**Kick-off: tiltrotor survey drone**

Our mapping crews need an electric fixed-wing drone that takes off and lands vertically on tilting rotors. They work from fields and tracks with no runway. They fly the aircraft themselves, and their own budget pays for every repair. We'll build 300 a year.

**Flight**
- Payload up to 0.9 kg; flight time up to 2 hours. Crews accept that they won't get both together.
- Survey speed 15 to 20 m/s, drawing 130 W in cruise.
- 22.2 V battery, to suit the crews' chargers.
- Ready to fly without payload: 3.6 kg.
- Withstand a 3.8 g pull with full payload, and a touchdown at 0.5 m/s.

**Size and handling**
- Span up to 2.0 m, length up to 1.5 m.
- It travels in a van rack. No packed piece may be longer than 1.2 m or wider than 0.65 m.
- One person rigs it in five minutes without tools, and can't fit anything the wrong way round.
- Crews must be able to change a motor, propeller or servo in the field with hand tools.

**Camera**
- Body up to 124 mm across, 74 mm along and 70 mm high including the lens. The lens is up to 55 mm in diameter and looks straight down.
- Four M3 holes at 68 × 50 mm.
- 12 V at 2 A, shutter trigger and data through an eight-pole M8 plug.
- Changing or removing the camera must not upset the balance.

**Environment**
Dry weather, dust, rough grass, air up to 45 °C.

**Our shop**
We are light-airframe builders with hand assembly benches. We have no composite lay-up room, and our toolroom can look after twenty moulds at most for this aircraft.

---

## What the aircraft must lift

The parts add up to an estimated 4.1 kg, plus 0.15 kg of wire and 0.9 kg of payload. I therefore size for 5.2 kg, or 51 N, although the mass target is lower.

- **3.8 g pull:** 0.9 × 9.81 × 3.8 = 34 N on the payload plate. Each wing gets half of 51 × 3.8 = 194 N, less about 26 N for its own 0.7 kg. I take 72 N, acting 440 mm from the centre.
- **Touchdown:** 75 N on one foot.
- **Cruise:** the wing has about 0.44 m². At 15 m/s it needs a lift coefficient of 51 / (0.61 × 225 × 0.44) = 0.84, and at 20 m/s 0.47.

## How many rotors, and which ones tilt

All options use 13-inch rotors of 28 N peak thrust.

| Layout | Result at 51 N | Verdict |
|---|---|---|
| Two tilting rotors only | 56 / 51 = 1.1 times the weight; the centre of mass must hang under them | Too little left for control |
| Two tilting in front, two fixed behind | Ample thrust, but a second idle drive of about 0.14 kg in cruise | Heavier |
| Two tilting in front, one fixed behind | One idle drive | Chosen |

The front rotors stand at x ±328, y 198, and the rear one at y 838. With the centre of mass near y 380, the front pair carries 458 / 640 = 72%. That is 18 N each in hover, and the rear rotor carries 14.5 N. The front pair sets the limit: 56 / 0.72 = 78 N, or 1.5 times the weight.

The camera sits between the wing roots at y 416, 36 mm behind the centre of mass. Removing it shifts the balance by 0.9 × 36 / 4.25 = 7.6 mm. The battery slides 24 mm to trim this.

## Where the airframe comes apart

A one-piece wing is 1.8 m long and breaks the rack limit. A joint outboard of the motor booms would avoid unplugging the motors' supply, but leaves a centre section over 0.7 m wide. So the wings part at the root, 123 mm from the centre.

A 16 × 14 mm carbon tube joins them. At the root it works alone: 72 N × 317 mm = 22.8 N·m on 166 mm³ gives 137 MPa, modest for carbon tube. An 8 mm rear joiner sets the incidence. It stands out 22 mm and the latch reaches in 18 mm, so the wing is aligned before the latch meets the pod.

The tail parts at y 1005 under a hand-turned M34 × 1 nut. A 3 mm key pin lets it fit only one way up, and an O-ring keeps the nut from shaking loose.

## Tilting a motor without bending its servo

A pushrod would add joints with play. I put the servo in the boom's end with its output on the tilt axis, driving an aluminium cradle directly.

Held by the horn alone, the cradle would load the servo shaft with 28 N × 17 mm = 0.48 N·m of bending. A 4 mm pivot in a ball bearing carries the other cheek, so each side takes about 14 N of thrust. The motor's torque adds 0.6 / 0.030 = 20 N fore or aft at each. The pivot slides in its bearing, so nothing is preloaded along the axis.

Thrust passes through the tilt axis and needs no holding torque. The nacelle's mass does: about 0.2 kg × 3.8 × 9.81 × 0.05 m = 0.37 N·m. The servo gives 0.8 N·m continuously and 2.4 N·m at stall. Travel is 15° aft to 90° forward, with stops 3° beyond. A 12.5 mm riser under the propeller keeps the blades about 20 mm above the wing at 15° aft.

The three motor leads are tied behind the servo and hang in a free loop in an open channel, so tilting bends a long length gently.

## Control surfaces on their hinge line

Each servo drives its surface directly. Full dynamic pressure over the aileron at 20 m/s gives 245 Pa × 0.020 m² × 0.0225 m = 0.11 N·m; the servo holds 0.17 N·m. The hinges are forks shut by spring pins. With its four pins out, an aileron pulls aft off its servo arm.

## What each piece is made of

| Pieces | Material and process | What that asks of the shape |
|---|---|---|
| Pod, hatches, wings, tail surfaces | Moulded foam, 150 kg/m³ | Mostly ribbed shells with walls from 3.5 mm; ailerons and ruddervators solid; 15 moulds |
| Bulkheads, tray, floor, deck, payload plate | 1.5 mm phenolic laminate, routed | Flat, with tabs and cutter reliefs |
| Legs | 5 mm phenolic laminate, routed | Flat taper |
| Ribs, saddles, housings, cowls, hinges | PA12, sintered from powder | No moulds; 0.4 mm of play at bonded seats, critical holes drilled or reamed |
| Cradles, cooling plates | Aluminium 6061-T6, milled | Open slots, cutter radii |
| Rear motor plate, spinner plates, coupling | Aluminium 6061-T6, turned | Round, few chuckings |
| Spars, joiners, booms, hinge rods | Bought carbon tube and rod | Cut and pierced only |
| Power board | FR4, four layers; the main tracks still need thicker copper | Removable through the hatch |

The toolroom's limit decides the fittings: some thirty different nylon pieces could never each have a mould.

## Rear motor on a thin boom

The boom is 28 × 26.5 mm. A nylon saddle and cap are bonded round it, with two aluminium spacers bonded through both. The bolts tighten on metal, so nylon can't creep and loosen the motor. Two bolts free it.

## Power and wiring

The pack holds 22.2 × 15 = 333 Wh. Two hours at 130 W take 260 Wh. The other 73 Wh give about 4 minutes at an estimated 1,100 W in hover.

Motors, servos, 40 A speed controllers and flight electronics are bought. Each voltage leaves the power board by its own connector family, so no lead fits an outlet of another voltage. One combination plug at each wing root carries power and signals. The rear motor's leads run inside the tail boom.

## Building and servicing

1. Bond bulkheads, longerons, tray and floor into a frame, and close the foam shells round it.
2. Add ribs, legs, boom and rear drive.
3. Build each wing round its spar, then add aileron and tilt unit.
4. Fit the boards, deck and camera through the payload hatch.

An aileron servo lies under a lid with two screws, and comes out once its aileron is unpinned. The tail cone comes off with one screw, bringing both its servos, once the ruddervators are unpinned. A front motor takes longer: its screws face the boom, so the cradle must come off first. So it must for a tilt servo, which lies under a cover with two screws.

## Check against the brief

| Target | Verdict |
|---|---|
| 300 a year, twenty moulds, no lay-up | Moulds and lay-up met: 15 moulds, carbon bought as tube and rod. Bench hours for 300 a year are still to be worked out |
| Payload 0.9 kg | Lift met on paper at 1.5 times the weight; thrust to be tested |
| 2 hours, 130 W | To be tested; not with full payload |
| 15 to 20 m/s | To be tested; lift coefficient 0.84 to 0.47 |
| 22.2 V | Met: 6 cells × 3.7 V |
| 3.6 kg without payload | Missed: about 4.1 kg plus wire, mostly because of the dense foam. Lighter foam must save most of the 0.65 kg excess and of what the thicker frame adds, and the nylon pieces the rest; wall stiffness has to be recalculated |
| 3.8 g | To be tested; joiner at 137 MPa, but the laminate frame is in doubt. It must be calculated at 3.8 g and thickened where weak, which adds weight |
| 0.5 m/s touchdown | To be tested: 75 N × 78 mm on a 22 × 5 mm leg gives 64 MPa, against roughly 100 MPa for laminate |
| Span 2.0 m, length 1.5 m | Met: 1.80 m and 1.33 m |
| Packed 1.2 × 0.65 m | Met: pod with boom 1.05 m long, tail 0.57 m wide |
| Five minutes, no tools, one way round | Missed in part: wings and tail need no tools and fit one way only, but the three propellers can be swapped, and the camera's four holes fit both ways; time to be tested. On buffers in a plain rectangle the payload plate could be turned round, so its rear pair stands 8 mm further out on each side than the front pair. An arrow cut through the plate shows which way the camera goes, but can't prevent a mistake: the plate needs a stop, for which the crews must give the camera's outline. Each propeller needs its own key: in front to a left and a right spinner plate, each fixed to its motor, and behind to the motor itself. A front motor could still go on the wrong side together with its plate, so each must fit only its own cradle |
| Field repair with hand tools | Access provided; front motor and tilt servo slow, to be tested. Repairs must still be priced, above all the front legs, which are glued in |
| Camera size, holes and plug | Met: a camera 70 mm high needs 73 mm above the plate, 3 mm of that for its sway on the buffers. With shoulders as round as elsewhere, the pod would leave 58 mm at the camera's corners. It is therefore squarer there and leaves about 79 mm, at some cost in drag. The holes are at 68 × 50 mm, and the M8 socket has two 1.5 A poles each way for the 2 A |
| Balance with or without camera | Not shown: about 7.6 mm of shift by estimate, and the battery's full 24 mm of slide trims just 1.35 × 24 / 4.25 = 7.6 mm, which leaves no margin. The slide must grow or the camera move forward; to be tested |
| Dust, rough grass | To be tested; cowls and bearing shields are the tilt unit's only seals |
| 45 °C | To be tested: with plain copper the power board's main tracks may reach an estimated 126 °C at full load, and ordinary FR4 softens near 130 °C. They must therefore become twice as thick, which would halve the rise of 81 K and leave them at about 86 °C |

Other trade-offs: the tilt has no brake, so the servo must stay powered. So that one failed converter can't let a nacelle swing, both 7.4 V converters feed both servo buses, each through its own diodes. Each gives 8 A, all of which two tilt servos at 2 A and four other servos at 1 A can take, so their peak draw must be measured. Each cuts itself off if its voltage runs high. A failed tilt servo or root plug could still free a nacelle, so a brake or self-locking gear has to be worked out. Full thrust would draw about 93 A for seconds through a 90 A battery plug. The flight controller caps the draw at 90 A, which trims peak thrust slightly. The air openings rule out rain.

## Open points

The model that follows doesn't show these changes yet. All of them hold up release: frame, propeller hubs, spinner plates, the front motors' fit on their cradles, camera stop, balance, tilt brake, the power board's copper and weight saving.

design.py (build123d, millimetres) builds the pieces and their assembly, and ends with product, the parts list, where each made piece names the folder of its shop programs. Part 1 of 4:

FILE: design.py
"""VTOL survey drone: x along the span toward the left wing, y aft from the nose, z up from the feet."""

import math
from functools import cache

from build123d import *


SIDES = (1, -1)  # left, right
CARBON = 1.55e-3  # grams a cubic millimetre of carbon tube
GLUE, BOND, PLAY = 0.06, 0.4, 0.25  # play of a bonded round seat in foam or metal, and in sintered nylon; room at each side of a bought unit in a sintered pocket
LAND, AILERON_LAND = 3, 2  # thickness of the trailing edges
POD_WALL, WING_WALL, TAIL_WALL = 4.3, 3.7, 3.5

# Pod. A section is: y, half width, belly, widest line, crown, fullness below, fullness above
POD = [(2, 3, 179, 182, 185, 2, 2), (3, 8, 175, 182, 189, 2, 2), (6, 15, 169, 182, 195, 2, 2), (12, 24, 162, 182, 202, 2, 2),
       (24, 35, 154, 182, 212, 2.1, 2.1), (40, 46, 146, 182, 223, 2.1, 2.1), (62, 57, 138, 182, 234, 2.2, 2.2),
       (85, 66, 131, 182, 243, 2.3, 2.2), (150, 80, 118, 182, 263, 2.6, 2.2), (220, 86, 111, 182, 277, 2.8, 2.2),
       (300, 88, 105, 182, 284, 2.8, 2.2), (380, 87, 102, 179, 282, 2.8, 2.6), (460, 80, 102, 173, 267, 2.8, 4),  # squarer above, for the camera's corners
       (540, 63, 109, 163, 241, 2.7, 2.2), (600, 43, 121, 157, 211, 2.4, 2.2), (635, 28, 130, 154, 188, 2.2, 2.1), (657, 17, 136, 153, 170, 2, 2)]
RIB_LINE = [(68, 47, 145, 182, 223, 3.5, 2.2), (100, 57, 137, 182, 235, 3.5, 2.2), (150, 67, 130, 182, 250, 3.2, 2.2),
            (220, 73, 123, 182, 264, 3, 2.2), (300, 75, 117, 182, 271, 3, 2.2), (380, 74, 114, 179, 269, 3, 2.2), (460, 67, 114, 173, 254, 3, 2.2),
            (545, 49, 121, 163, 226, 2.8, 2.2), (610, 26, 134, 156, 192, 2.3, 2.2)]  # the inner edge of its ribs
PARTING = [(280, 182), (356, 180), (470, 172), (551, 162)]  # y, z of the seam between the shells: level ahead of that, and behind it at the boom's height
NOSE_Y, NOSE_Z, POD_END = 62, 182, 642
NOSE_LIP, PITOT_D, PITOT_TIP, ROOM_END, RIB_W = 6, 4, -27, 620, 9.5
BEAD_D, BEAD_PROUD, BEAD_END = 7, 1.2, 276  # a bead along the seam, from the nose cap to the wing
DRAIN_X, DRAIN_D = 36, 5  # a hole in the belly beside each front leg
BATTERY_HATCH = [(NOSE_Y, 214), (270, 214)]  # y, z along its seam
PAYLOAD_HATCH = [(294, 250), (362, 250), (386, 226), (486, 226)]  # it opens over the camera and over all boards
HATCH_LIP, LIP_LEAD, HATCH_GAP, PAD = 6, 2.5, 0.4, 11
BATTERY_MAGNETS = [(58, 112, 214), (78, 262, 214)]
PAYLOAD_MAGNETS = [(60, 303, 250), (55, 478, 226)]
MAGNET_D, MAGNET_H = 6, 2
VENT_HALF, VENT_Y, VENT_SLOT, VENT_END = 31, 486, 9, 540
INLET_HALF, INLET = 14, ((182, 268), (232, 271), 250)  # y, z at both ends of the air inlet's ramp, and the end of its slot
BUTTON_Y, BUTTON_Z, BUTTON_W, BUTTON_H, BUTTON_D = 282, 272, 14, 6, 8  # arming button in the crown
GRIP_X, GRIP_Y, GRIP_Z = (5, 23), (456, 476), 252  # a pocket at each side of a bar that finger and thumb pinch
PORT_D, PORT_FLANGE, PORT_STEP, PORT_TOP, PORT_SQUEEZE = 66, 72, 108.5, 115, 0.3  # camera port in the belly, plugged when no camera flies
NOTCH_Y, NOTCH_D, NOTCH_TOP = 41, 18, 111.5  # behind the port's centre: a fingertip gets behind the plug's rim

# Wing. A section is: x, leading edge y, trailing edge y, leading edge z, trailing edge z, thickness
STUB = [(20, 255, 612, 182, 156, 70), (55, 258, 590, 182, 158, 62), (72, 263, 577, 182, 159, 54), (88, 272, 570, 182, 160, 44),
        (102, 280, 567, 182, 160, 37), (123, 283, 566, 182, 160, 35)]
WING = [(123, 283, 566, 182, 160, 35), (250, 291, 566, 182, 162, 34), (350, 297, 562, 182, 164, 33), (500, 305, 549, 181, 165.5, 30),
        (650, 314, 535, 180, 167, 28), (800, 323, 521, 179, 168.5, 25), (832, 328, 518, 180, 170, 21), (854, 339, 517, 182, 173, 18),
        (873, 363, 517, 186, 178, 14), (886, 402, 517, 189, 183, 10), (895, 452, 517, 190, 186.5, 7), (900, 493, 516, 189, 188, 4)]  # 1.4 degrees of washout
CAMBER = 0.02
ROOT_X, POD_RIB, WING_RIB, RIB_WEB, RIB_RIM, RIB_HOLLOW = 123, 6, 14, 1.5, 1.2, (0.012, 0.97)
SPAR_Y, SPAR_Z = 356, 180
SLEEVE_D, SPAR_D, SLEEVE_END, SPAR_START, SPAR_END = 18, 16, 344, 291, 770
REAR_Y, REAR_Z, REAR_D, REAR_REACH = 470, 172, 8, 22  # the rear joiner enters the wing before the latch meets the pod
PLUG_Y, PLUG_Z, PLUG_HOLES, PLUG_GAP, PLUG_WINDOW = 400, 178, 33.3, 6.7, (28, 11)  # D-subminiature shell A
LATCH_Y, LATCH_Z, LATCH_W, LATCH_T, LATCH_TIP, BARB, LATCH_PLAY, LATCH_TRAVEL = 442, 181, 14, 2.1, 105, 1.2, 0.4, 3.2
WING_BAYS = [(130, 216), (220, 308), (348, 432), (436, 513), (517, 600), (604, 686), (690, 784)]  # x
WING_HOLLOW, HOLLOW_SINK, SPAR_WEB = (0.04, 0.73), 0.2, 5  # shares of the chord; the upper skin, which is in compression, is the thicker
SEAM_FALL, RIB_WINDOWS = 4, [(302, 182, 14), (326, 182.5, 24), (494, 170.5, 14), (513, 168, 10)]

# Control surfaces. A hinge section is: place along the hinge, nose radius, chord behind the hinge
AILERON_AT, AILERON_WAY, AILERON_DROOP = (350, 507, 171.2), (447, -21, 1.5), 7.3
AILERON = [(3.3, 8.2, 55), (15.3, 8.1, 54.5), (449, 5.6, 35)]
RUDDER_AT, RUDDER_SWEEP = (52, 1228), 8.7
RUDDER = [(3.3, 4.4, 32), (15.3, 4.4, 32), (266.5, 4.3, 33)]
RUDDER_NOSE = 3.4  # the lips of its groove end blunt
AILERON_ROD, RUDDER_ROD, ROD_START, HINGE_GAP = 3, 2, 8.5, 0.8
AILERON_EYE, RUDDER_EYE, RUDDER_EYE_L = (451, 457), (267.2, 271.7), 12  # along the hinge
EYE_PLAY, EYE_BACK, KEEPER_D, KEEPER_L = 0.3, 5, 2, 8  # each eye is a fork, shut by a spring pin
KEEPER_WALL = 0.2  # ISO 13337, light duty: 2.3 to 2.4 across when free, the pin closes to its drilled hole
AILERON_HINGES, RUDDER_HINGES = (24, 165, 308), (24, 145)  # more forks along each hinge
FORK_W, FORK_NOTCH, PADDLE, PADDLE_T = 4, (5, 6.8), (12, 10), 2.4  # a fork, its notch in the surface, and its paddle in the foam
SERVO_BAY = (318, 469, 525)  # inner end x, from y, to y
LID, LID_GAP, LID_SLIT, LID_SEAT, LID_SCREWS = ((-28.5, 1), (-31, 13.2)), 0.2, 0.5, 2, [(-9, -21), (-9, 9)]  # over the aileron's servo
SERVO_X, SERVO_Y, SERVO_T, SERVO_LUG, SERVO_HOLES = (-24, 0), (-17.5, 5.5), 12, (-5, -3.5), (-20, 8)
SPLINE_D, SPLINE_FLAT, SPLINE_END = 3.9, 1.5, 7.5  # a 21-tooth spline, drawn with a flat
ARM_HUB, ARM_L, ARM_W, ARM_T, ARM_PINCH = 6, 12, 3.4, 2, 0.04

# Front booms and tilt units; the unit's sizes count from its pivot
BOOM_X, PIVOT_Y, BOOM_Z = 328, 198, 196
FAIRING = [(278, 25, 170, 195, 216, 2.3, 2.6), (300, 29, 164, 192, 215.5, 2.4, 2.8), (330, 30, 160, 189, 213, 2.6, 3),
           (372, 28, 158, 184, 206.5, 3.2, 2.6), (415, 24, 157, 178, 197, 3.4, 2.4), (455, 10, 167, 174, 181, 2.4, 2.4)]
HOUSING = [(24, 18.5, -18, -1, 15.5, 3.6, 3.6), (38, 18.5, -18.5, -1, 16.5, 3, 3), (52, 19, -19, -1, 17.5, 2.6, 2.6),
           (66, 21.5, -22, -1, 19, 2.4, 2.6), (80, 25, -26, -1, 20, 2.3, 2.6)]
BOOM_D, BOOM_START, BOOM_END, BOLT_Y, FLUTE_END = 20, 46, 147, 56, 76
VEE_W, VEE_L = 5, 3  # a notch in each boom's inner end, which a key in its socket clocks
JOINER_HALF, JOINER_START, JOINER_WALL = 12, 322, 1.8
TONGUE, NOSE_R, COVER_X, COVER_END = 15.7, 16.5, 9, 36
TILT_FORWARD, TILT_AFT, OVERRUN = 90, 15, 3
TILT_CASE = ((-11.5, 12.5), (-8.5, 26.5), (-7.5, 7.5))
TILT_LUGS = ((COVER_X, 10.5), (-14.5, 32.5), (-5, 5))
TILT_HOLES, COVER_SCREWS, COVER_PEG, COVER_PEG_D = (-11.7, 29.7), [(1.5, 11.5), (20, 11.3)], (18, -11.8), 2.6
TILT_POCKETS = [((5, 16.5), (9, 13.2)), ((23.5, 34), (9, 13.2)), ((-4, 14.5), (-14.6, -9)), ((21.5, 34), (-14.6, -9))]  # y, z
TILT_LEAD_Z = 5.5  # where the servo's lead leaves its case
# The motor leads are tied behind the servo and hang free from there in an open channel: 84 long, they bend to no less than R 9.8 at full tilt
CHANNEL_HALF, TIE_Y, TIE_Z, TIE_W, TIE_BAR = 5.2, 40, -5, 2.5, 1.5
LEAD_LOOP = [(22.5, -13, -31), (-16, -9, 60), (-19.8, 10, 90), (-17, 24, 115)]  # y, z, degrees of climb, in hover
CHEEK_IN, CHEEK_OUT, CHEEK_R, SEAT_Z, MOTOR_Z, CHEEK_FILLET = 16.75, 20.25, 10, 21, 24, 1.5
HORN_D, HORN_HOLES, HORN_SINK = 15, [(y, z) for y in (-3.75, 3.75) for z in (-3.75, 3.75)], 1.5
HORN_BOSS, HORN_BOSS_H = 4, 0.7  # centres the cradle on the horn
BEARING_D, BEARING_W, BEARING_FLANGE, BEARING_SEAT, FLANGE_SEAT, FLANGE_SINK = 9, 4, 10.3, 8.97, 10.7, 1  # F684ZZ
PIVOT_D, PIVOT_THREAD, PIVOT_L = 4, 5, 8  # the horn alone sets the cradle sideways: the pivot's ground point slides in the bearing
CLIP_HOLE = 8  # room for the clip on the motor's shaft
COWL_D, COWL_WALL, COWL_TOP, COWL_SLOT, COWL_SEAT = 48, 1.3, 46, 25.5, 21.6
COWL_SCREWS, COWL_VENTS, COWL_HOLE_Z = [(-5, 14), (5, 14)], [(-9, 30), (-9, 36)], 29
MOTOR_D, MOTOR_H, SHAFT_D, SHAFT_H, REAR_MOTOR_H, REAR_SHAFT_H = 42, 28, 6, 32, 21, 17
MOTOR_HOLES = [(19 / 2 * math.cos(math.radians(a)), 19 / 2 * math.sin(math.radians(a))) for a in (45, 135, 225, 315)]  # M3 on a 19 circle
DISC_D, DISC_T, DISC_STEP, DISC_SKIRT, DISC_BORE, DISC_REGISTER, DISC_HOLE = 46, 2.5, 1, 5, 43.6, 42.6, 6.05
RISER_D, RISER_H = 12, 12.5  # lifts the blades 20 clear of the wing when the nacelle leans aft
DISC_VENTS, DISC_VENT_D, DISC_VENT_R = 6, 9, 14  # cooling air from the motor's bell
SPINNER_GAP, SPINNER_FLOOR = 0.3, 5  # the spinner is screwed solid on the stud, and its rim is only centred
SPINNER = [(22.6, 0), (17.2, 23), (3.4, 46.2)]  # radius, height
PROP_R, PROP_HUB, PROP_H, FRONT_PITCH, REAR_PITCH, CONING = 165, 18, 8, 203, 165, 2.5  # 13 x 8 and 13 x 6.5 inches
BLADE = [(6, 12, 5.5), (15, 13, 4.6), (25, 14, 3.8), (40, 23, 3.4), (60, 29, 3.2), (85, 29, 2.8), (110, 25, 2.3), (135, 20, 1.8),
         (155, 14, 1.3), (PROP_R, 6, 0.8)]  # radius, chord, thickness
COOLER_W, COOLER_L, COOLER_H, FIN_H, FIN_GAP, FIN_PITCH, FINS, COOLER_R = 32, 46, 4, 2.8, 3.6, 4.8, 7, 3
COOLER_Y, COOLER_Z, ESC_SIZE = 385, 158, (24, 40, 7)

# Tail boom, rear drive and coupling
TAIL_BOOM_Z, TAIL_BOOM_D, TAIL_BOOM_BORE, TAIL_BOOM_START, SOCKET_D = 153, 28, 26.5, 478, 31
SEAT_WEB, SEAT_L, SEAT_LUG_X, RING_WALL = 2.5, 14, 20, 1.4  # the boom's seat in the frame
REAR_MOTOR_Y, REAR_MOTOR_Z, MOUNT_L, MOUNT_D, EAR_X, EAR_D, LEAD_HOLE_Y = 838, 28, 24, 33, 18, 8, 880
MOTOR_PLATE_T, PLATE_VENT_D = 4, 7
PLATE_VENTS = [(16 * math.cos(math.radians(a)), 16 * math.sin(math.radians(a))) for a in range(0, 360, 36) if a % 180]
SPACER_D, SPACER_L, WASHER_T = 5, 31, 0.5  # the bolts tighten on spacers, not on nylon
SPACER_PROUD = 0.5  # the spacers are bonded into saddle and cap as those are to the boom, and stand out of the cap's ears
LEAD_HOLE, PEG_D = (20, 12), 5
COUPLING_Y, COUPLING_THREAD, COUPLING_PITCH = 1005, 34, 1
KEY_R, KEY_D, KEY_L, KEY_DEPTH, KEY_PLAY, KEY_NOTCH = 12.5, 3, 16, 8.6, 0.1, 2.7  # the key enters before thread and plug do; its other end clocks boom and plug
CLOCK_Z, CLOCK_R, CLOCK_L = 20.5, 6.5, 12  # a spring pin clocks yoke, socket and receptacle
FERRULE_D, FERRULE_L, FLANGE_D, FLANGE_T, SPIGOT_D, SPIGOT_L, PLUG_D, BOOM_STOP = 30, 29, 32, 5, 20, 11, 16, 6
SPIGOT_FIT, FERRULE_BORE, EDGE = SPIGOT_D - 0.05, TAIL_BOOM_D + 0.1, 0.5
NUT_D, NUT_BORE, NUT_LIP, NUT_END, NUT_RELIEF, NUT_MOUTH, NUT_MOUTH_L = 37, 30.3, 2.5, 11.8, 3, 34.3, 4.5
RING_D, RING_CORD = 33, 2  # O-ring that the nut squeezes by 15%, so that it does not shake loose
THREAD_L, RELIEF_D, RELIEF_W, COLLAR_D, COLLAR_END, TANG_D, TANG_END, TANG_BORE = 11, 32.4, 2.5, 36, 17, 30, 31, 28
THREAD_LEAD, SOCKET_DEPTH, TANG_FLOOR = 0.7, SPIGOT_L + 0.5, 14.5

# Tail; a panel's sizes count along its own span from the apex of the V
HUB = [(1022, 18, 135, 153, 171, 2, 2), (1055, 21, 120, 146, 174, 2, 2), (1090, 23, 110, 139, 174, 2, 2), (1130, 23, 106, 134, 166, 2, 2),
       (1185, 21, 106, 130, 153, 2, 2), (1240, 17, 110, 129, 147, 2, 2), (1262, 14, 115, 129, 143, 2, 2), (1272, 10, 119, 129, 139, 2, 2),
       (1277, 3, 126, 129, 132, 2, 2)]
TAIL_STUB = [(8, 1075, 1254, 0, 0, 19), (25, 1047, 1256, 0, 0, 18.5), (38, 1036, 1258, 0, 0, 18), (55, 1041, 1261, 0, 0, 17.7)]
TAIL = [(55, 1041, 1261, 0, 0, 17.7), (150, 1094, 1276, 0, 0, 15), (289, 1171, 1297, 0, 0, 11.5), (305, 1187, 1299, 0, 0, 10.5),
        (315, 1216, 1301, 0, 0, 9), (321, 1250, 1302, 0, 0, 7)]
TAIL_Z, TAIL_RISE, CONE_Y, CAP_Y, SHELL = 130, 29, 1188, 1252, 1
TAIL_SPAR_AT, TAIL_SPAR_SWEEP, TAIL_SPAR_D, TAIL_SPAR_L = (5, 1102), 21, 6, 265
YOKE_Y, YOKE_Z, YOKE_FALL, YOKE_D, YOKE_L, GNSS_HOLE = 1040, 150.5, 8, 30, 80, 10  # the bore through the hub
CONE_SEAT, CONE_SCREW, CONE_WALL = (-10, 12), 7, 1.2  # along the bore from the hub's rear face: the cone's seat and its screw
TAIL_BAYS, TAIL_HOLLOW = [(58.5, 150), (153.5, 255)], (0.1, 0.69)
TAIL_COVER = [(50, 1049), (262, 1163), (262, 1300), (50, 1300)]
GNSS_Y, GNSS_Z, GNSS_D, GNSS_H = 1087, 175, 56, 12

# Legs
LEG_T, LEG_ROOT, LEG_SPLAY, LEG_L = 5, (43, 219, 135), 51.5, 146
FRONT_LEG = [(0, -11), (24, -11), (LEG_L, 8), (LEG_L, 16), (24, 11), (0, 11)]  # along the leg, aft
LEG_MOUNT_X, LEG_MOUNT_L, LEG_BEAM_Z = (42, 62), 27, 122
FOOT_X, FOOT_Y, FOOT = 133, 231, (9, 14, 29)
REAR_LEG = [(-11, 135), (-9, 118), (34, 0), (42, 0), (12, 118), (11, 135)]  # aft of the motor, above the ground
REAR_LEG_HOLES = [(-5, 129), (5, 129)]

# Frame and what it carries
PLATE, TAB, TAB_X, FRONT_TAB_X = 1.5, 12, 20, 12
FRONT_Y, MAIN_Y, BACK_Y = 78, 284, 543  # front faces of the bulkheads
FRONT_BULKHEAD = [(24, 141), (47, 152), (55.5, 165), (56, 184), (40, 192)]
MAIN_BULKHEAD = [(38, 113), (70, 133), (80, 182), (56, 204)]
REAR_BULKHEAD = [(22, 117), (46, 134), (54, 163), (30, 180)]
LONGERON_X, LONGERON_Z, LONGERON_D, SADDLE_L = 43, 161, 8, 23
TRAY_Z, FLOOR_Z, DECK_Z, TRAY_HALF, FLOOR_HALF, FLOOR_END, DECK_HALF, DECK_END = 146, 124, 196, 39, 41, 377, 52, 366
BATTERY, BATTERY_Y, STRAP_YS, STRAP_W = (66, 150, 66), 156, (115, 190), 20  # the battery slides 24 aft from here to trim
XT90_X, XT90_Z, XT90, XT90_HOLES, XT90_FLANGE = 56, 171, (10.5, 21), 32, 4.5  # XT90E panel connector
BOARD, BOARD_R, BOARD_Y, BOARD_T, STANDOFF = (76, 80), 3, 335, 1.6, 10
BOARD_HOLES = [(x, y) for x in (-33, 33) for y in (-35, 35)]
BOARD_Z = FLOOR_Z + PLATE + STANDOFF
BATTERY_PADS, OUTLET_X, OUTLET_Y, OUTLET_PITCH = [(14, -33), (2, -33)], (19, 0, -19), 35, 7.2  # the outlets are XT60 sockets
RAIL_X, RAIL_PLUG_Y, PAYLOAD_RAIL = (27, 9, -9, -27), 25, (-27, -9)  # sockets of the five converters
AUTOPILOT_Y, AUTOPILOT, SOCKET_ROWS, DAMPER_H, DAMPER_NECK = 334, (40, 54, 12), (4, 9), 8, 4
AUTOPILOT_HOLES = [(x, y) for x in (-15.25, 15.25) for y in (-15.25, 15.25)]  # 30.5 square
AUTOPILOT_Z = DECK_Z + PLATE + DAMPER_H
RADIO_X, RADIO_Y, RECEIVER_Y, PAYLOAD_SOCKET_Y, PAYLOAD_SOCKET_D = 38, 318, 306, 329, 8  # the payload's socket is an M8 connector
# A camera of up to 124 across, 74 along and 70 high is screwed to the plate on the bench, and both go in from above
PAYLOAD_Y, PAYLOAD_Z, PAYLOAD_HALF, LENS_D = 416, 170, 39, 64
CAMERA_HOLES = [(x, y) for x in (-34, 34) for y in (-25, 25)]
BUFFER_X, BUFFER_Y, BUFFER_D, BUFFER_H = (55, 63), 41, 10, 12  # the rear pair stands wider, so that the plate fits one way round only
BUFFERS = [(side * x, y) for side in SIDES for x, y in zip(BUFFER_X, (-BUFFER_Y, BUFFER_Y))]
REAR_ESC_Y = 503
MOTOR_LEAD, SERVO_CORE = 3, 1.2  # 16 AWG silicone wire; 24 AWG
PILOT = 1.7  # hole for a 2.2 tapping screw
INSERT_D, INSERT_L = 4, 4
M2_HOLE, M2_HEAD, M3_HOLE, M3_COARSE = 2.2, 4.2, 3.2, 3.6
CRUSH, CRUSH_RIB = 0.2, 1.6  # how far ribs stand into a sintered socket, and their diameter


# ---------------------------------------------------------------- shapes that many pieces use

def sin(angle):
    return math.sin(math.radians(angle))


def cos(angle):
    return math.cos(math.radians(angle))


def about(middle, width):
    return middle - width / 2, middle + width / 2


def box(x, y, z):
    """A block between two values of x, of y and of z."""
    x, y, z = sorted(x), sorted(y), sorted(z)
    return Solid.make_box(x[1] - x[0], y[1] - y[0], z[1] - z[0], Plane((x[0], y[0], z[0])))


def rod(a, b, d):
    way = Vector(b) - Vector(a)
    return Solid.make_cylinder(d / 2, way.length, Plane(a, z_dir=way))


def rod_x(x, y, z, d):
    return rod((x[0], y, z), (x[1], y, z), d)


def rod_y(x, y, z, d):
    return rod((x, y[0], z), (x, y[1], z), d)


def rod_z(x, y, z, d):
    return rod((x, y, z[0]), (x, y, z[1]), d)


def prism(axis, span, corners):
    """An outline on the other two axes, drawn out along this one."""
    k = "xyz".index(axis)
    outline = Wire.make_polygon([(*c[:k], span[0], *c[k:]) for c in corners])
    return Solid.extrude(Face(outline), [(span[1] - span[0]) * (i == k) for i in range(3)])


def lead_in(mouth, way, d, size=0.4):
    """The chamfer at a bore's mouth."""
    return Solid.make_cone(d / 2 + size, d / 2 - 0.1, size + 0.1, Plane(mouth, z_dir=way))


def vee(y, z, way):
    """The V of a boom's notch and of its key, from the boom's end at y."""
    return prism("z", z, [(-VEE_W / 2, y - way), (VEE_W / 2, y - way), (VEE_W / 2, y), (0, y + way * VEE_L), (-VEE_W / 2, y)])


def whole(half):
    """An outline from its left half."""
    return half + [(-x, y) for x, y in reversed(half)]


def join(*shapes):
    add(list(shapes))


def cut(*shapes):
    add(list(shapes), mode=Mode.SUBTRACT)


def keep(shape):
    add(shape, mode=Mode.INTERSECT)


def turned(profile):
    """A round piece about z from its corners: diameter, z."""
    with BuildPart() as piece:
        with BuildSketch(Plane.XZ):
            Polygon(*[(d / 2, z) for d, z in profile], align=None)
        revolve(axis=Axis.Z)
    return piece.part


def mirrored(left):
    with BuildPart() as piece:
        add(left)
        mirror(about=Plane.YZ, mode=Mode.REPLACE)
    return piece.part


def even(rows, count):
    """Sections at even steps, on curves that pass through the given ones and never overshoot them."""
    steps = [math.hypot(b[0] - a[0], max(abs(v - u) for u, v in zip(a[1:], b[1:]))) for a, b in zip(rows, rows[1:])]
    rates = [[(v - u) / h for u, v in zip(a, b)] for a, b, h in zip(rows, rows[1:], steps)]
    slopes = [rates[0], *([2 * p * q / (p + q) if p * q > 0 else 0 for p, q in zip(a, b)] for a, b in zip(rates, rates[1:])), rates[-1]]
    out = []
    for i in range(count):
        s, k = i * sum(steps) / (count - 1), 0
        while k < len(steps) - 1 and s > steps[k]:
            s, k = s - steps[k], k + 1
        t, h = s / steps[k], steps[k]
        out.append([(1 + 2 * t) * (1 - t) ** 2 * a + t * (1 - t) ** 2 * h * p + t * t * (3 - 2 * t) * b + t * t * (t - 1) * h * q
                    for a, b, p, q in zip(rows[k], rows[k + 1], slopes[k], slopes[k + 1])])
    return out


def grown(rows, by):
    return [(y, half + by, belly - by, mid, crown + by, *fullness) for y, half, belly, mid, crown, *fullness in rows]


def ring(y, half, belly, mid, crown, below, above):
    """A rounded section across y."""
    points = []
    for angle in range(0, 360, 18):
        n, high = (above, crown - mid) if cos(angle) > 0 else (below, mid - belly)
        r = (abs(sin(angle)) ** n + abs(cos(angle)) ** n) ** (-1 / n)
        points.append((half * r * sin(angle), y, mid + high * r * cos(angle)))
    return Wire([Edge.make_spline(points, periodic=True, parameters=list(range(21)))])


def hull(rows, count):
    return Solid.make_loft([ring(*row) for row in even(rows, count)])


def mean_line(t, front, back, front_z, back_z, camber=CAMBER):
    """y and z at the share t of a section's chord."""
    return front + (back - front) * t, front_z + (back_z - front_z) * t + camber * (back - front) * 4 * t * (1 - t)


def half_depth(t, thick, land=LAND):
    """Half the thickness of a NACA four-digit section with a blunt trailing edge, at the share t of its chord."""
    return 5 * thick * (0.2969 * t ** 0.5 - 0.126 * t - 0.3516 * t ** 2 + 0.2843 * t ** 3 - 0.1036 * t ** 4) + land / 2 * t


def foil(x, front, back, front_z, back_z, thick, camber=CAMBER, land=LAND):
    """A wing section across x."""
    points = []
    for k in range(-10, 11):
        t = (1 - cos(15 * k)) / (1 - cos(150))
        y, z = mean_line(t, front, back, front_z, back_z, camber)
        points.append((x, y, z + math.copysign(half_depth(t, thick, land), k)))
    return Wire([Edge.make_spline(points, parameters=list(range(21))), Edge.make_line(points[-1], points[0])])


def hollow_foil(x, front, back, front_z, back_z, thick, wall, span, camber=CAMBER):
    """The hollow of a wing section, between two shares of its chord."""
    shares = [span[0] + (span[1] - span[0]) * (k / 10) ** 2 for k in range(11)]
    steps = [(t ** 0.5 - span[0] ** 0.5) for t in shares]
    top, bottom = ([(x, y, z + way * (half_depth(t, thick) - wall)) for t in shares for y, z in [mean_line(t, front, back, front_z, back_z, camber)]] for way in (1, -1))
    return Wire([Edge.make_spline(top, parameters=steps), Edge.make_line(top[-1], bottom[-1]), Edge.make_spline(bottom, parameters=steps), Edge.make_line(bottom[0], top[0])])


def aerofoil(rows, count, section=foil, **shape):
    return Solid.make_loft([section(*row, **shape) for row in even(rows, count)])


def flap(sections, land):
    """A control surface between hinge sections: a round nose on the hinge, and straight flanks."""
    wires = []
    for x, r, chord in sections:
        lean = math.degrees(math.asin((r - land / 2) / chord))
        top, bottom = (x, r * sin(lean), r * cos(lean)), (x, r * sin(lean), -r * cos(lean))
        corners = [bottom, (x, chord, -land / 2), (x, chord, land / 2), top]
        wires.append(Wire([Edge.make_three_point_arc(top, (x, -r, 0), bottom), *(Edge.make_line(a, b) for a, b in zip(corners, corners[1:]))]))
    return Solid.make_loft(wires, ruled=True)


def flap_gap(sections, end):
    """The room that a control surface takes from its wing."""
    return prism("z", (-40, 40), [(0, -sections[0][1] - HINGE_GAP), (end, -sections[-1][1] - HINGE_GAP), (end, 90), (0, 90)])


# ---------------------------------------------------------------- places

def aileron_frame(side):
    along = Vector(side * AILERON_WAY[0], *AILERON_WAY[1:]).normalized()
    aft = Vector(0, cos(AILERON_DROOP), -sin(AILERON_DROOP))
    return Plane((side * AILERON_AT[0], *AILERON_AT[1:]), x_dir=along, z_dir=along.cross(aft)).location


def tail_frame(side):
    return Pos(0, 0, TAIL_Z) * Rot(0, side * (90 - TAIL_RISE) - 90, 0)


def rudder_frame(side):
    return tail_frame(side) * RUDDER_HINGE


def tilt_frame(side):
    return Pos(side * BOOM_X, PIVOT_Y, BOOM_Z)


def leg_frame(side):
    return Pos(side * LEG_ROOT[0], *LEG_ROOT[1:]) * Rot(0, 90 - side * (90 - LEG_SPLAY), 0) * Pos(0, 0, -LEG_T / 2)


def bulkhead_frame(y):
    return Pos(0, y + PLATE, 0) * Rot(90, 0, 0)


AILERON_PLAN = Plane(AILERON_AT, x_dir=(*AILERON_WAY[:2], 0), z_dir=(0, 0, 1)).location
RUDDER_HINGE = Pos(*RUDDER_AT) * Rot(0, 0, RUDDER_SWEEP)
YOKE = Pos(0, YOKE_Y, YOKE_Z) * Rot(-YOKE_FALL, 0, 0)
CONE = YOKE * Pos(0, (CONE_Y - YOKE_Y) / cos(YOKE_FALL), 0)
TAIL_SPAR = Pos(*TAIL_SPAR_AT) * Rot(0, 0, TAIL_SPAR_SWEEP)
REAR_FRAME = Pos(0, REAR_MOTOR_Y, TAIL_BOOM_Z)
COUPLING = Pos(0, COUPLING_Y, TAIL_BOOM_Z) * Rot(-90, 0, 0)
ALONG_X, AGAINST_X, ALONG_Y, UPSIDE_DOWN = Rot(0, 90, 0), Rot(0, -90, 0), Rot(-90, 0, 0), Rot(180, 0, 0)


# ---------------------------------------------------------------- pod

@cache
def pod_hull():
    return hull(POD, 48)


@cache
def stub():
    return aerofoil(STUB, 10)


def under_parting():
    """All that lies below the seam between the shells."""
    (y0, z0), (y1, z1) = PARTING[0], PARTING[-1]
    seam = Edge.make_spline([(-200, y, z) for y, z in PARTING], tangents=[(0, 1, 0), (0, 1, -0.14)])
    corners = [(-200, y, z) for y, z in [(y1, z1), (y1 + 1, TAIL_BOOM_Z), (720, TAIL_BOOM_Z), (720, 0), (-20, 0), (-20, z0), (y0, z0)]]
    return Solid.extrude(Face(Wire([seam, *(Edge.make_line(a, b) for a, b in zip(corners, corners[1:]))])), (400, 0, 0))


@cache
def pod_room(more=0):
    """The hollow of the pod and of its wing stubs."""
    wing_root = aerofoil(STUB, 10, hollow_foil, wall=POD_WALL - more, span=(0.03 - more / 200, 0.8 + more / 200))
    wing_root &= box((30, ROOT_X - POD_RIB - POD_WALL + more), (0, 700), (0, 400))
    with BuildPart() as room:
        add(hull(grown(POD[4:], more - POD_WALL), 36))
        keep(box((-120, 120), (0, ROOM_END + more), (0, 400)))
        join(wing_root, wing_root.mirror(Plane.YZ))
    return room.part


def magnet_pads(places, rise, width=PAD):
    return [box((side * (x + PAD / 2 - width), side * 100), about(y, PAD), (z, z + rise)) for x, y, z in places for side in SIDES]


def bead():
    """The raised band along the left seam of the shells."""
    rows = [row for row in even(POD, 48) if NOSE_Y - 20 < row[0] < BEAD_END + 8]
    return Solid.make_loft([Wire.make_circle(BEAD_D / 2, Plane((half + BEAD_PROUD - BEAD_D / 2, y, mid), x_dir=(-1, 0, 0), z_dir=(0, 1, 0))) for y, half, _, mid, *_ in rows])


def grip_pockets(more=0):
    return [box((side * (GRIP_X[0] - more), side * (GRIP_X[1] + more)), (GRIP_Y[0] - more, GRIP_Y[1] + more), (GRIP_Z - more, 400)) for side in SIDES]


@cache
def pod_ribs():
    """What stands inside the wall: ribs at the bulkheads, and backing for inlet, grip, outlet, button and port."""
    ribs = [box(about(0, 160), about(y + PLATE / 2, RIB_W), (0, 400)) for y in (FRONT_Y, MAIN_Y, BACK_Y)]
    backing = [box(about(0, 2 * INLET_HALF + 10), (INLET[0][0] - 4, INLET[2] + 5), (230, 400)),
               box(about(0, 2 * VENT_HALF + 10), (VENT_Y - 5, BACK_Y), (0, 130)), box(about(0, BUTTON_W + 10), about(BUTTON_Y, BUTTON_W + 8), (BUTTON_Z + 2, 400))]
    with BuildPart() as inside:
        join(*ribs, *backing)
        cut(hull(RIB_LINE, 18))
        join(rod_z(0, PAYLOAD_Y, (0, PORT_TOP), PORT_D + 14), rod_z(0, PAYLOAD_Y + NOTCH_Y, (0, PORT_TOP), NOTCH_D + 8),
             box(about(0, 2 * GRIP_X[1] + 8), (GRIP_Y[0] - 4, GRIP_Y[1] + 4), (GRIP_Z - 4, 400)))
    return inside.part


def pod_ways(more=0):
    """Grooves and channels that the two shells share."""
    across, bulkheads = (-200, 200), ((FRONT_Y, FRONT_BULKHEAD), (MAIN_Y, MAIN_BULKHEAD), (BACK_Y, REAR_BULKHEAD))
    return [rod_y(0, (ROOM_END - 30, 720), TAIL_BOOM_Z, SOCKET_D + GLUE + 2 * more),
            rod_x(across, SPAR_Y, SPAR_Z, SLEEVE_D + GLUE + 2 * more),
            rod_x(across, REAR_Y, REAR_Z, REAR_D + GLUE + 2 * more),
            box(across, about(PLUG_Y, 44 + 2 * more), about(PLUG_Z, 14 + 2 * more)),
            *(prism("y", (y - more, y + PLATE + more), whole([(x + more, z - more * (z < 160) + more * (z > 175)) for x, z in half])) for y, half in bulkheads)]


@cache
def pod_foam():
    """Both shells and the hatches as one."""
    with BuildPart() as room:
        add(pod_room())
        cut(pod_ribs())
        cut(*magnet_pads(BATTERY_MAGNETS + PAYLOAD_MAGNETS, -12), *magnet_pads(BATTERY_MAGNETS + PAYLOAD_MAGNETS, 100, PAD + 5))
    with BuildPart() as foam:
        add(pod_hull())
        join(stub(), stub().mirror(Plane.YZ))
        join(bead(), bead().mirror(Plane.YZ))
        keep(box(about(0, 2 * (ROOT_X - POD_RIB)), (NOSE_Y, POD_END), (0, 400)))
        cut(room.part)
        cut(*pod_ways())
    return foam.part


def hatch_opening(seam, front=0, back=0, sink=0):
    """All that lies above a hatch's seam, less a gap at each end."""
    (start, first), *corners, (end, last) = [(y, z - sink) for y, z in seam]
    return prism("x", (-120, 120), [(start + front, 400), (start + front, first), *corners, (end - back, last), (end - back, 400)])


def magnet_pockets(places, way):
    return [rod_z(side * x, y, (z, z + way * MAGNET_H), MAGNET_D + GLUE) for x, y, z in places for side in SIDES]


@cache
def make_lower_shell():
    with BuildPart() as shell:
        add(pod_foam())
        keep(under_parting())
        cut(*(box([side * x for x in LEG_MOUNT_X], about(LEG_ROOT[1], LEG_MOUNT_L), (90, 170)) for side in SIDES))
        cut(rod_z(0, PAYLOAD_Y, (90, PORT_STEP), PORT_FLANGE), rod_z(0, PAYLOAD_Y, (90, PORT_TOP + 1), PORT_D), rod_z(0, PAYLOAD_Y + NOTCH_Y, (90, NOTCH_TOP), NOTCH_D))
        cut(*(rod_z(side * DRAIN_X, LEG_ROOT[1], (90, 130), DRAIN_D) for side in SIDES))
        # cooling-air outlet: a slot with a ramp behind it
        cut(prism("x", (-VENT_HALF, VENT_HALF), [(VENT_Y, 90), (VENT_Y, 135), (VENT_Y + VENT_SLOT, 135), (VENT_Y + VENT_SLOT, 113), (VENT_END, 107), (VENT_END, 90)]))
    return shell.part


@cache
def make_port_plug():
    """A foam cup, squeezed into the camera port; a fingertip pulls it out by its rim."""
    tight, inside = PORT_D + PORT_SQUEEZE, PORT_D - 9
    with BuildPart() as plug:
        with Locations((0, PAYLOAD_Y)):
            add(turned([(0, 90), (PORT_FLANGE - 0.6, 90), (PORT_FLANGE - 0.6, PORT_STEP), (tight, PORT_STEP), (tight, PORT_TOP - 1), (tight - 2, PORT_TOP),
                        (inside, PORT_TOP), (inside - 1, PORT_STEP), (0, PORT_STEP)]))
        keep(pod_hull())
    return plug.part


@cache
def make_upper_shell():
    with BuildPart() as shell:
        add(pod_foam())
        cut(under_parting())
        cut(hatch_opening(BATTERY_HATCH, front=-1), hatch_opening(PAYLOAD_HATCH))
        cut(*magnet_pockets(BATTERY_MAGNETS + PAYLOAD_MAGNETS, -1))
        cut(box(about(0, BUTTON_W), about(BUTTON_Y, BUTTON_W), (BUTTON_Z - 4, BUTTON_Z + BUTTON_H)), rod_z(0, BUTTON_Y, (BUTTON_Z, 300), BUTTON_D + 2))
        # finger wells over the wing latches
        cut(*(box((side * (LATCH_TIP - 6), side * ROOT_X), about(LATCH_Y, 18), (160, 240)) for side in SIDES))
    return shell.part


def lid(seam, magnets):
    with BuildPart() as piece:
        add(pod_foam())
        keep(hatch_opening(seam, HATCH_GAP, HATCH_GAP))
        cut(*magnet_pockets(magnets, 1))
        for x, y, z in magnets:  # a tapered lip beside each magnet leads it into the opening
            inner, outer = x - PAD / 2 - 5, x - PAD / 2 - HATCH_GAP
            lip = [(inner, z), (inner, z - HATCH_LIP), (outer - LIP_LEAD, z - HATCH_LIP), (outer, z - 2), (outer, z)]
            join(*(prism("y", about(y, PAD), [(side * u, v) for u, v in lip]) for side in SIDES))
    return piece.part


@cache
def make_battery_hatch():
    start, end, slot_end = INLET
    with BuildPart() as hatch:
        add(lid(BATTERY_HATCH, BATTERY_MAGNETS))
        cut(prism("x", (-INLET_HALF, INLET_HALF), [(start[0], 290), start, end, (end[0], 245), (slot_end, 245), (slot_end, 290)]))  # air inlet; a finger hooks under its rear edge
    return hatch.part


@cache
def make_payload_hatch():
    with BuildPart() as hatch:
        add(lid(PAYLOAD_HATCH, PAYLOAD_MAGNETS))
        cut(*grip_pockets())
    return hatch.part


def nose_lip(inset, y):
    """The pod's section at the nose seam, made smaller and drawn out along y."""
    section = next(row for row in POD if row[0] == NOSE_Y)
    return Solid.extrude(Face(ring(y[0], *grown([section], -inset)[0][1:])), (0, y[1] - y[0], 0))


def nose_room(more=0):
    return hull(grown(POD[3:9], more - POD_WALL - 2), 10) & nose_lip(POD_WALL + 4.5 - more, (14 - more, 90))


@cache
def make_nose_cap():
    with BuildPart() as cap:
        add(pod_hull())
        keep(box((-120, 120), (0, NOSE_Y), (0, 400)))
        join(nose_lip(POD_WALL + 0.5, (NOSE_Y - 1, NOSE_Y + NOSE_LIP)))
        cut(nose_room(), rod_y(0, (0, 30), NOSE_Z, PITOT_D + GLUE))
    return cap.part


def rib_windows():
    return [rod_x((0, 200), y, z, d) for y, z, d in RIB_WINDOWS]


def plug_screws():
    return [PLUG_Y + side * PLUG_HOLES / 2 for side in SIDES]


@cache
def make_left_pod_rib():
    inner, web = ROOT_X - POD_RIB, ROOT_X - POD_RIB + RIB_WEB
    through = (inner - 10, ROOT_X + 1)
    with BuildPart() as rib:
        add(stub())
        keep(box((inner, 200), (0, 700), (0, 400)))
        cut(aerofoil(STUB, 10, hollow_foil, wall=RIB_RIM, span=RIB_HOLLOW) & box((web, 200), (0, 700), (0, 400)), *rib_windows())  # inside a rim
        join(rod_x((web, ROOT_X), SPAR_Y, SPAR_Z, SLEEVE_D + 4), rod_x((web, ROOT_X), REAR_Y, REAR_Z, REAR_D + 4),
             *(rod_x((inner - 5, web), y, PLUG_Z, 5.5) for y in plug_screws()))
        # a shelf stops the latch once it is free
        shelf = LATCH_Z - LATCH_TRAVEL
        join(box((LATCH_TIP - 1, inner), about(LATCH_Y, LATCH_W + 2), (170, shelf)) - under_parting(), box((inner, ROOT_X), about(LATCH_Y, LATCH_W + 2), (171, shelf)))
        cut(rod_x(through, SPAR_Y, SPAR_Z, SLEEVE_D + BOND), rod_x(through, REAR_Y, REAR_Z, REAR_D + BOND),
            box(through, about(PLUG_Y, PLUG_WINDOW[0]), about(PLUG_Z, PLUG_WINDOW[1])), *(rod_x(through, y, PLUG_Z, PILOT) for y in plug_screws()),
            box(through, about(LATCH_Y, LATCH_W + 1), (LATCH_Z - 2, LATCH_Z + LATCH_T + 0.1)))
    return rib.part


def make_right_pod_rib():
    return mirrored(make_left_pod_rib())


# ---------------------------------------------------------------- frame

def outline(corners, radius):
    with BuildSketch() as sketch:
        Polygon(*corners, align=None)
        fillet(sketch.vertices(), radius)
    return sketch.sketch


def tab_slots(xs, z):
    with Locations(*[(x, z + PLATE / 2) for x in xs]):
        SlotCenterToCenter(TAB, PLATE + 0.15, mode=Mode.SUBTRACT)


def tabs(xs, y, way):
    """Tabs that reach through a bulkhead, with a relief for the cutter at each root."""
    with Locations(*[(x, y) for x in xs]):
        Rectangle(TAB, 2 * PLATE)
    with Locations(*[(x + side * (TAB / 2 + 1), y) for x in xs for side in SIDES]):
        Circle(1, mode=Mode.SUBTRACT)


def holes(places, d):
    with Locations(*places):
        Circle(d / 2, mode=Mode.SUBTRACT)


def windows(places, width, height, radius=4):
    with Locations(*places):
        RectangleRounded(width, height, radius, mode=Mode.SUBTRACT)


LONGERONS = [(side * LONGERON_X, LONGERON_Z) for side in SIDES]


def make_front_bulkhead():
    with BuildPart() as plate:
        with BuildSketch():
            add(outline(whole(FRONT_BULKHEAD), 5))
            holes(LONGERONS, LONGERON_D + 0.1)
            tab_slots((-FRONT_TAB_X, FRONT_TAB_X), TRAY_Z)
            windows([(-22, 170), (22, 170)], 24, 32)
        extrude(amount=PLATE)
    return plate.part


def make_main_bulkhead():
    with BuildPart() as plate:
        with BuildSketch():
            add(outline(whole(MAIN_BULKHEAD), 5))
            holes(LONGERONS, LONGERON_D + 0.1)
            for z in (FLOOR_Z, TRAY_Z, DECK_Z):
                tab_slots((-TAB_X, TAB_X), z)
            windows([(0, 172)], 68, 40)
            windows([(0, 135.5)], 68, 13)
            windows([(-50, 141), (50, 141)], 20, 14)
            windows([(-XT90_X - 3, XT90_Z + 3)], 16, 32)
            windows([(XT90_X, XT90_Z)], XT90[0] + 0.2, XT90[1] + 0.2, 2)
            holes([(XT90_X, XT90_Z + side * XT90_HOLES / 2) for side in SIDES], M3_HOLE)
        extrude(amount=PLATE)
    return plate.part


def make_rear_bulkhead():
    with BuildPart() as plate:
        with BuildSketch():
            add(outline(whole(REAR_BULKHEAD), 5))
            holes(LONGERONS, LONGERON_D + 0.1)
            holes([(0, TAIL_BOOM_Z)], TAIL_BOOM_D + 0.1)
            windows([(-29, 143), (29, 143)], 16, 20)
        extrude(amount=PLATE)
    return plate.part


def make_battery_tray():
    start = FRONT_Y + PLATE
    with BuildPart() as plate:
        with BuildSketch():
            add(outline(whole([(30, start), (TRAY_HALF, 100), (TRAY_HALF, MAIN_Y)]), 3))
            tabs((-FRONT_TAB_X, FRONT_TAB_X), start, -1)
            tabs((-TAB_X, TAB_X), MAIN_Y, 1)
            with Locations(*[(side * (BATTERY[0] / 2 + 0.6), y) for side in SIDES for y in STRAP_YS]):
                SlotCenterToCenter(STRAP_W + 1, 2.2, rotation=90, mode=Mode.SUBTRACT)
            windows([(0, 122), (0, 177), (0, 257)], 54, 44, 8)
            windows([(0, LEG_ROOT[1])], 54, 15)
        extrude(amount=PLATE)
    return plate.part


def make_floor():
    start = MAIN_Y + PLATE
    with BuildPart() as plate:
        with BuildSketch():
            add(outline(whole([(FLOOR_HALF, start), (FLOOR_HALF, FLOOR_END)]), 3))
            tabs((-TAB_X, TAB_X), start, -1)
            holes([(x, BOARD_Y + y) for x, y in BOARD_HOLES], M3_HOLE)
            windows([(0, BOARD_Y - 3)], 56, 76, 8)
        extrude(amount=PLATE)
    return plate.part


def make_deck():
    """Two screws free it, and it lifts out of the hatch with all that it carries."""
    start = MAIN_Y + PLATE
    with BuildPart() as plate:
        with BuildSketch():
            add(outline(whole([(DECK_HALF, start), (DECK_HALF, DECK_END)]), 6))
            tabs((-TAB_X, TAB_X), start, -1)
            holes([(side * LONGERON_X, SPAR_Y) for side in SIDES], M3_HOLE)
            holes([(x, AUTOPILOT_Y + y) for x, y in AUTOPILOT_HOLES], DAMPER_NECK)
            holes([(-RADIO_X, PAYLOAD_SOCKET_Y)], PAYLOAD_SOCKET_D + 0.1)
            windows([(0, AUTOPILOT_Y + 4)], 20, 44)
            windows([(RADIO_X, RADIO_Y)], 14, 30)
            windows([(0, 300)], 50, 20)
            windows([(-28, 351), (28, 351)], 14, 18)
        extrude(amount=PLATE)
    return plate.part

def make_payload_plate():
    ear_y = BUFFER_Y + BUFFER_D / 2
    front, back = ([(30, -PAYLOAD_HALF), (x - 6, -ear_y), (x + BUFFER_D / 2, -ear_y), (x + BUFFER_D / 2, 6 - BUFFER_Y), (42, -18)] for x in BUFFER_X)
    with BuildPart() as plate:
        with BuildSketch():
            add(outline(whole(front + [(x, -y) for x, y in reversed(back)]), 4))
            holes(BUFFERS + CAMERA_HOLES, M3_HOLE)
            holes([(0, 0)], LENS_D)
            add(outline([(40, -30), (44, -37), (48, -30)], 1), mode=Mode.SUBTRACT)  # an arrow toward the camera's front
        extrude(amount=PLATE)
    return plate.part


def make_front_leg():
    with BuildPart() as leg:
        with BuildSketch():
            add(outline(FRONT_LEG, 2))
        extrude(amount=LEG_T)
    return leg.part


def make_rear_leg():
    with BuildPart() as leg:
        with BuildSketch():
            add(outline(REAR_LEG, 3))
            holes(REAR_LEG_HOLES, M3_HOLE)
        extrude(amount=LEG_T)
    return leg.part


def leg_slot(side):
    with BuildPart() as slot:
        with BuildSketch(Plane.XY.offset(-BOND / 2)):
            Polygon(*[(along, aft + math.copysign(BOND / 2, aft)) for along, aft in FRONT_LEG], align=None)
        extrude(amount=LEG_T + BOND)
    return slot.part.moved(leg_frame(side))


def make_leg_mount():
    along = about(LEG_ROOT[1], LEG_MOUNT_L)
    inner, outer = LEG_MOUNT_X
    with BuildPart() as mount:
        add(prism("y", along, whole([(inner, LEG_BEAM_Z), (inner, 100), (outer, 100), (outer, 130), (inner + 5, TRAY_Z)])))
        keep(pod_hull())
        cut(box((-inner + 3, inner - 3), about(LEG_ROOT[1], LEG_MOUNT_L - 4), (120, TRAY_Z - 1.5)), box((-28, 28), about(LEG_ROOT[1], LEG_MOUNT_L - 12), (120, 150)))
        cut(*(rod_y(x, along, (LEG_BEAM_Z + TRAY_Z) / 2, 14) for x in (-27, -9, 9, 27)))
        for side in SIDES:  # posts lead the landing load into the longerons
            join(box((side * (TRAY_HALF + PLAY), side * (inner + 4.5)), about(LEG_ROOT[1], 8), (TRAY_Z - 1, LONGERON_Z - 2.5)))
            cut(leg_slot(side), rod_y(side * LONGERON_X, along, LONGERON_Z, LONGERON_D + BOND))
    return mount.part


def make_foot():
    with BuildPart() as foot:
        with BuildSketch():
            RectangleRounded(*FOOT[:2], 3)
        extrude(amount=FOOT[2])
        fillet(foot.edges().group_by(Axis.Z)[0] + foot.edges().group_by(Axis.Z)[-1], 2)
        cut(prism("z", about(LEG_T / 2, LEG_T + BOND), [(LEG_L - 25, 3.8), (LEG_L, 7.8), (LEG_L, 16.2), (LEG_L - 25, 20.2)]).moved(Pos(-FOOT_X, -FOOT_Y) * leg_frame(1)))
    return foot.part


def make_spar_saddle():
    """Ties a longeron to the centre sleeve, and carries the deck and the floor; its origin is on the sleeve's axis."""
    low, top, floor, edge = LONGERON_Z - SPAR_Z, DECK_Z - SPAR_Z, FLOOR_Z - SPAR_Z, FLOOR_HALF - LONGERON_X
    with BuildPart() as saddle:
        with BuildSketch(Plane.YZ):
            add(outline(whole([(SADDLE_L / 2, low - 6), (SADDLE_L / 2, 4), (5, top)]), 2))
        extrude(amount=5.5, both=True)
        join(prism("x", (edge, edge + 2.5), whole([(3, floor), (4.5, low - 5)])), box((edge - 2.5, edge + 2.5), about(0, 8), about(floor + PLATE / 2, 5)))
        cut(box((-9, edge + BOND / 2), (-9, 9), (floor, floor + PLATE + BOND)))
        cut(rod_x((-7, 7), 0, 0, SLEEVE_D + BOND), rod_y(0, (-14, 14), low, LONGERON_D + BOND), rod_z(0, 0, (top - INSERT_L - 1.5, top), INSERT_D))
        cut(*(lead_in((5.5 * s, 0, 0), (-s, 0, 0), SLEEVE_D + BOND) for s in SIDES), *(lead_in((0, s * SADDLE_L / 2, low), (0, -s, 0), LONGERON_D + BOND, 0.3) for s in SIDES))
    return saddle.part


def make_left_buffer_seat():
    """A shell on the outside of a longeron, with pads for two of the payload's buffers; it butts on the spar saddle, and its origin is on the longeron's axis."""
    half, top = PAYLOAD_Y - SPAR_Y - SADDLE_L / 2, PAYLOAD_Z - BUFFER_H - LONGERON_Z
    with BuildPart() as seat:
        join(rod_y(0, (-half, half), 0, LONGERON_D + BOND + 2 * RING_WALL))
        for x, y in BUFFERS[:2]:
            out = x - LONGERON_X
            join(rod_z(out, y, (top - 7, top), BUFFER_D - 1), prism("y", about(y, 7), [(0, 0), (0, -5), (out - 3, top - 7), (out, top - 7), (out, top), (6.5, top), (4.5, 0)]))
            cut(rod_z(out, y, (top - 7, top), INSERT_D))
        cut(rod_y(0, (-half, half), 0, LONGERON_D + BOND), box((-9, 0), (-half, half), (-9, 9)))
    return seat.part


def make_right_buffer_seat():
    return mirrored(make_left_buffer_seat())


def make_boom_seat():
    """Holds the tail boom's end on both longerons and the rear joiner, and carries the rear controller on two rails."""
    web, rail, ring_d = (TAIL_BOOM_START - SEAT_WEB, TAIL_BOOM_START), FLOOR_Z + PLATE, LONGERON_D + BOND + 2 * RING_WALL
    edge, mouth = COOLER_W / 2 + PLAY, TAIL_BOOM_START + SEAT_L
    with BuildPart() as seat:
        join(prism("y", web, whole([(edge + 3, TAIL_BOOM_Z - 12), (LONGERON_X, LONGERON_Z - 5), (LONGERON_X, LONGERON_Z + 5), (edge + 3, REAR_Z - 3)])),
             rod_y(0, (web[0], mouth), TAIL_BOOM_Z, SOCKET_D))
        for side in SIDES:
            lug = about(side * SEAT_LUG_X, 8)
            join(rod_y(side * LONGERON_X, (web[0], web[0] + 10), LONGERON_Z, ring_d), rod_x(lug, REAR_Y, REAR_Z, ring_d),
                 prism("x", lug, [(REAR_Y, REAR_Z), (REAR_Y - 2, REAR_Z - 5), (web[0], REAR_Z - 14), (web[1], REAR_Z - 14), (web[1], REAR_Z - 4), (REAR_Y + 4, REAR_Z + 3)]),
                 box((side * edge, side * (edge + 2.5)), web, (rail - 2, TAIL_BOOM_Z)), box((side * (edge - 3), side * (edge + 2.5)), (web[0], BACK_Y), (rail - 2, rail)))
            cut(rod_y(side * LONGERON_X, (web[0], mouth), LONGERON_Z, LONGERON_D + BOND), rod_x(lug, REAR_Y, REAR_Z, REAR_D + BOND))
        cut(rod_y(0, (TAIL_BOOM_START, mouth), TAIL_BOOM_Z, TAIL_BOOM_D + BOND), rod_y(0, web, TAIL_BOOM_Z, TAIL_BOOM_D - 5),
            lead_in((0, mouth, TAIL_BOOM_Z), (0, -1, 0), TAIL_BOOM_D + BOND, 0.4))
        join(vee(TAIL_BOOM_START, (TAIL_BOOM_Z + TAIL_BOOM_D / 2 - 2, TAIL_BOOM_Z + TAIL_BOOM_D / 2 + 0.6), 1))
    return seat.part


def make_boom_socket():
    """The pod's tail cap, with a sleeve that steadies the boom in the foam."""
    end = POD[-1][0]
    with BuildPart() as socket:
        add(pod_hull())
        keep(box((-50, 50), (POD_END, 700), (0, 400)))
        cut(hull(grown(POD[-3:], -1.5), 6) & box((-50, 50), (POD_END, end - 6), (0, 400)))
        join(rod_y(0, (ROOM_END, end - 5), TAIL_BOOM_Z, SOCKET_D))
        cut(rod_y(0, (ROOM_END, 700), TAIL_BOOM_Z, TAIL_BOOM_D + BOND), lead_in((0, end, TAIL_BOOM_Z), (0, -1, 0), TAIL_BOOM_D + BOND, 0.6))
    return socket.part


# ---------------------------------------------------------------- wings

@cache
def wing_skin():
    with BuildPart() as skin:
        add(aerofoil(WING, 40))
        add(hull(FAIRING, 12).moved(Pos(BOOM_X, 0, 0)))
    return skin.part


def joiner_body(more=0):
    """The outside of the boom joiner, on the boom's centre plane."""
    r, half = SLEEVE_D / 2 + JOINER_WALL + more, JOINER_HALF + more
    boom_end = PIVOT_Y + BOOM_END
    return [rod_y(0, (JOINER_START - more, boom_end + 2 + more), BOOM_Z, BOOM_D + 2 * (JOINER_WALL + more)),
            box((-half, half), (JOINER_START - more, SPAR_Y + r), (SPAR_Z - more, BOOM_Z + more)),
            rod_x((-half, half), SPAR_Y, SPAR_Z, 2 * r)]


def wing_ways(more=0):
    """Channels that the wing and its cover share."""
    root, wide = ROOT_X + WING_RIB - 20, 2 * more
    return [rod_x((root, SLEEVE_END + more), SPAR_Y, SPAR_Z, SLEEVE_D + GLUE + wide),
            rod_x((root, SPAR_END + more), SPAR_Y, SPAR_Z, SPAR_D + GLUE + wide),
            *(shape.moved(Pos(BOOM_X, 0, 0)) for shape in joiner_body(more)),
            box((WING_BAYS[0][1] - 4, BOOM_X), about(380, 16 + wide), about(PLUG_Z, 14 + wide)),
            box(about(BOOM_X, 44 + wide), (370.5 - more, 428 + more), (167 - more, 186 + more)),
            box(about(BOOM_X - 2, 8 + wide), (420, SERVO_BAY[1] + 1), (167 - more, SPAR_Z + 2 + more))]


def boom_ways(more=0):
    """Room in the wing for the boom tube, and for the leads that come out of it."""
    along = (FAIRING[0][0] - 20, JOINER_START + 1)
    return [rod_y(BOOM_X, along, BOOM_Z, BOOM_D + GLUE + 2 * more), box(about(BOOM_X, BOOM_D + GLUE + 2 * more), along, (170, BOOM_Z)),
            prism("x", about(BOOM_X, 16 + 2 * more), [(345, 170), (345, 204 + more), (366, 203 + more), (400, 192 + more), (420, 186 + more), (420, 170)])]


def under_seam(more=0):
    """All that lies below the wing's seam: level ahead of the spar, falling behind it."""
    z = SPAR_Z + more
    return prism("x", (0, 1000), [(200, 100), (200, z), (SPAR_Y, z), (SPAR_Y + 300 * cos(SEAM_FALL), z - 300 * sin(SEAM_FALL)), (SPAR_Y + 300, 100)])


def cover_room(more=0):
    """The cover's share of the wing: its underside as far as the hinge line and the aileron's outer end."""
    return under_seam(more) & box((-260, AILERON_EYE[0] - 1 + more), (-300, more - 5), (-60, 60)).moved(AILERON_PLAN)


def wing_hollow(wall, span=WING_HOLLOW):
    return aerofoil(WING[:6], 14, hollow_foil, wall=wall, span=span)


def servo_bay():
    """The window for the aileron servo's housing."""
    return box((SERVO_BAY[0], 400), SERVO_BAY[1:], (140, 200)) & box((-80, 0), (-80, 80), (-40, 40)).moved(AILERON_PLAN)


def paddle_y(sections):
    """Where a hinge's paddle lies, just ahead of the surface's nose."""
    back = -sections[0][1] - HINGE_GAP
    return back - PADDLE[1], back


def paddle_pockets(sections, places, low, more=0):
    """Pockets for the hinges' paddles, from the height low up."""
    return [box(about(s, PADDLE[0] + BOND + 2 * more), (paddle_y(sections)[0] - more, -sections[-1][1]), (low - more, PADDLE_T / 2 + more)) for s in places]


@cache
def wing_foam():
    """The wing and its cover as one."""
    with BuildPart() as bays:  # between ribs, ahead of the spar's web and behind it
        join(*(box(x, y, (100, 250)) for x in WING_BAYS for y in ((250, SPAR_Y - SPAR_WEB / 2), (SPAR_Y + SPAR_WEB / 2, 600))))
        keep(wing_hollow(WING_WALL).moved(Pos(0, 0, -HOLLOW_SINK)))
        cut(box((SERVO_BAY[0], AILERON_AT[0] + 5), (SERVO_BAY[1] - 6, 600), (100, 250)))
        cut(*(box(about(s, PADDLE[0] + 8), (paddle_y(AILERON)[0] - 4, 0), (-40, 40)).moved(AILERON_PLAN) for s in AILERON_HINGES))
    with BuildPart() as foam:
        add(wing_skin())
        keep(box((ROOT_X + WING_RIB, 1000), (0, 700), (0, 400)))
        cut(bays.part)
        cut(*wing_ways())
        cut(servo_bay(), flap_gap(AILERON, AILERON_EYE[0]).moved(AILERON_PLAN))
    return foam.part
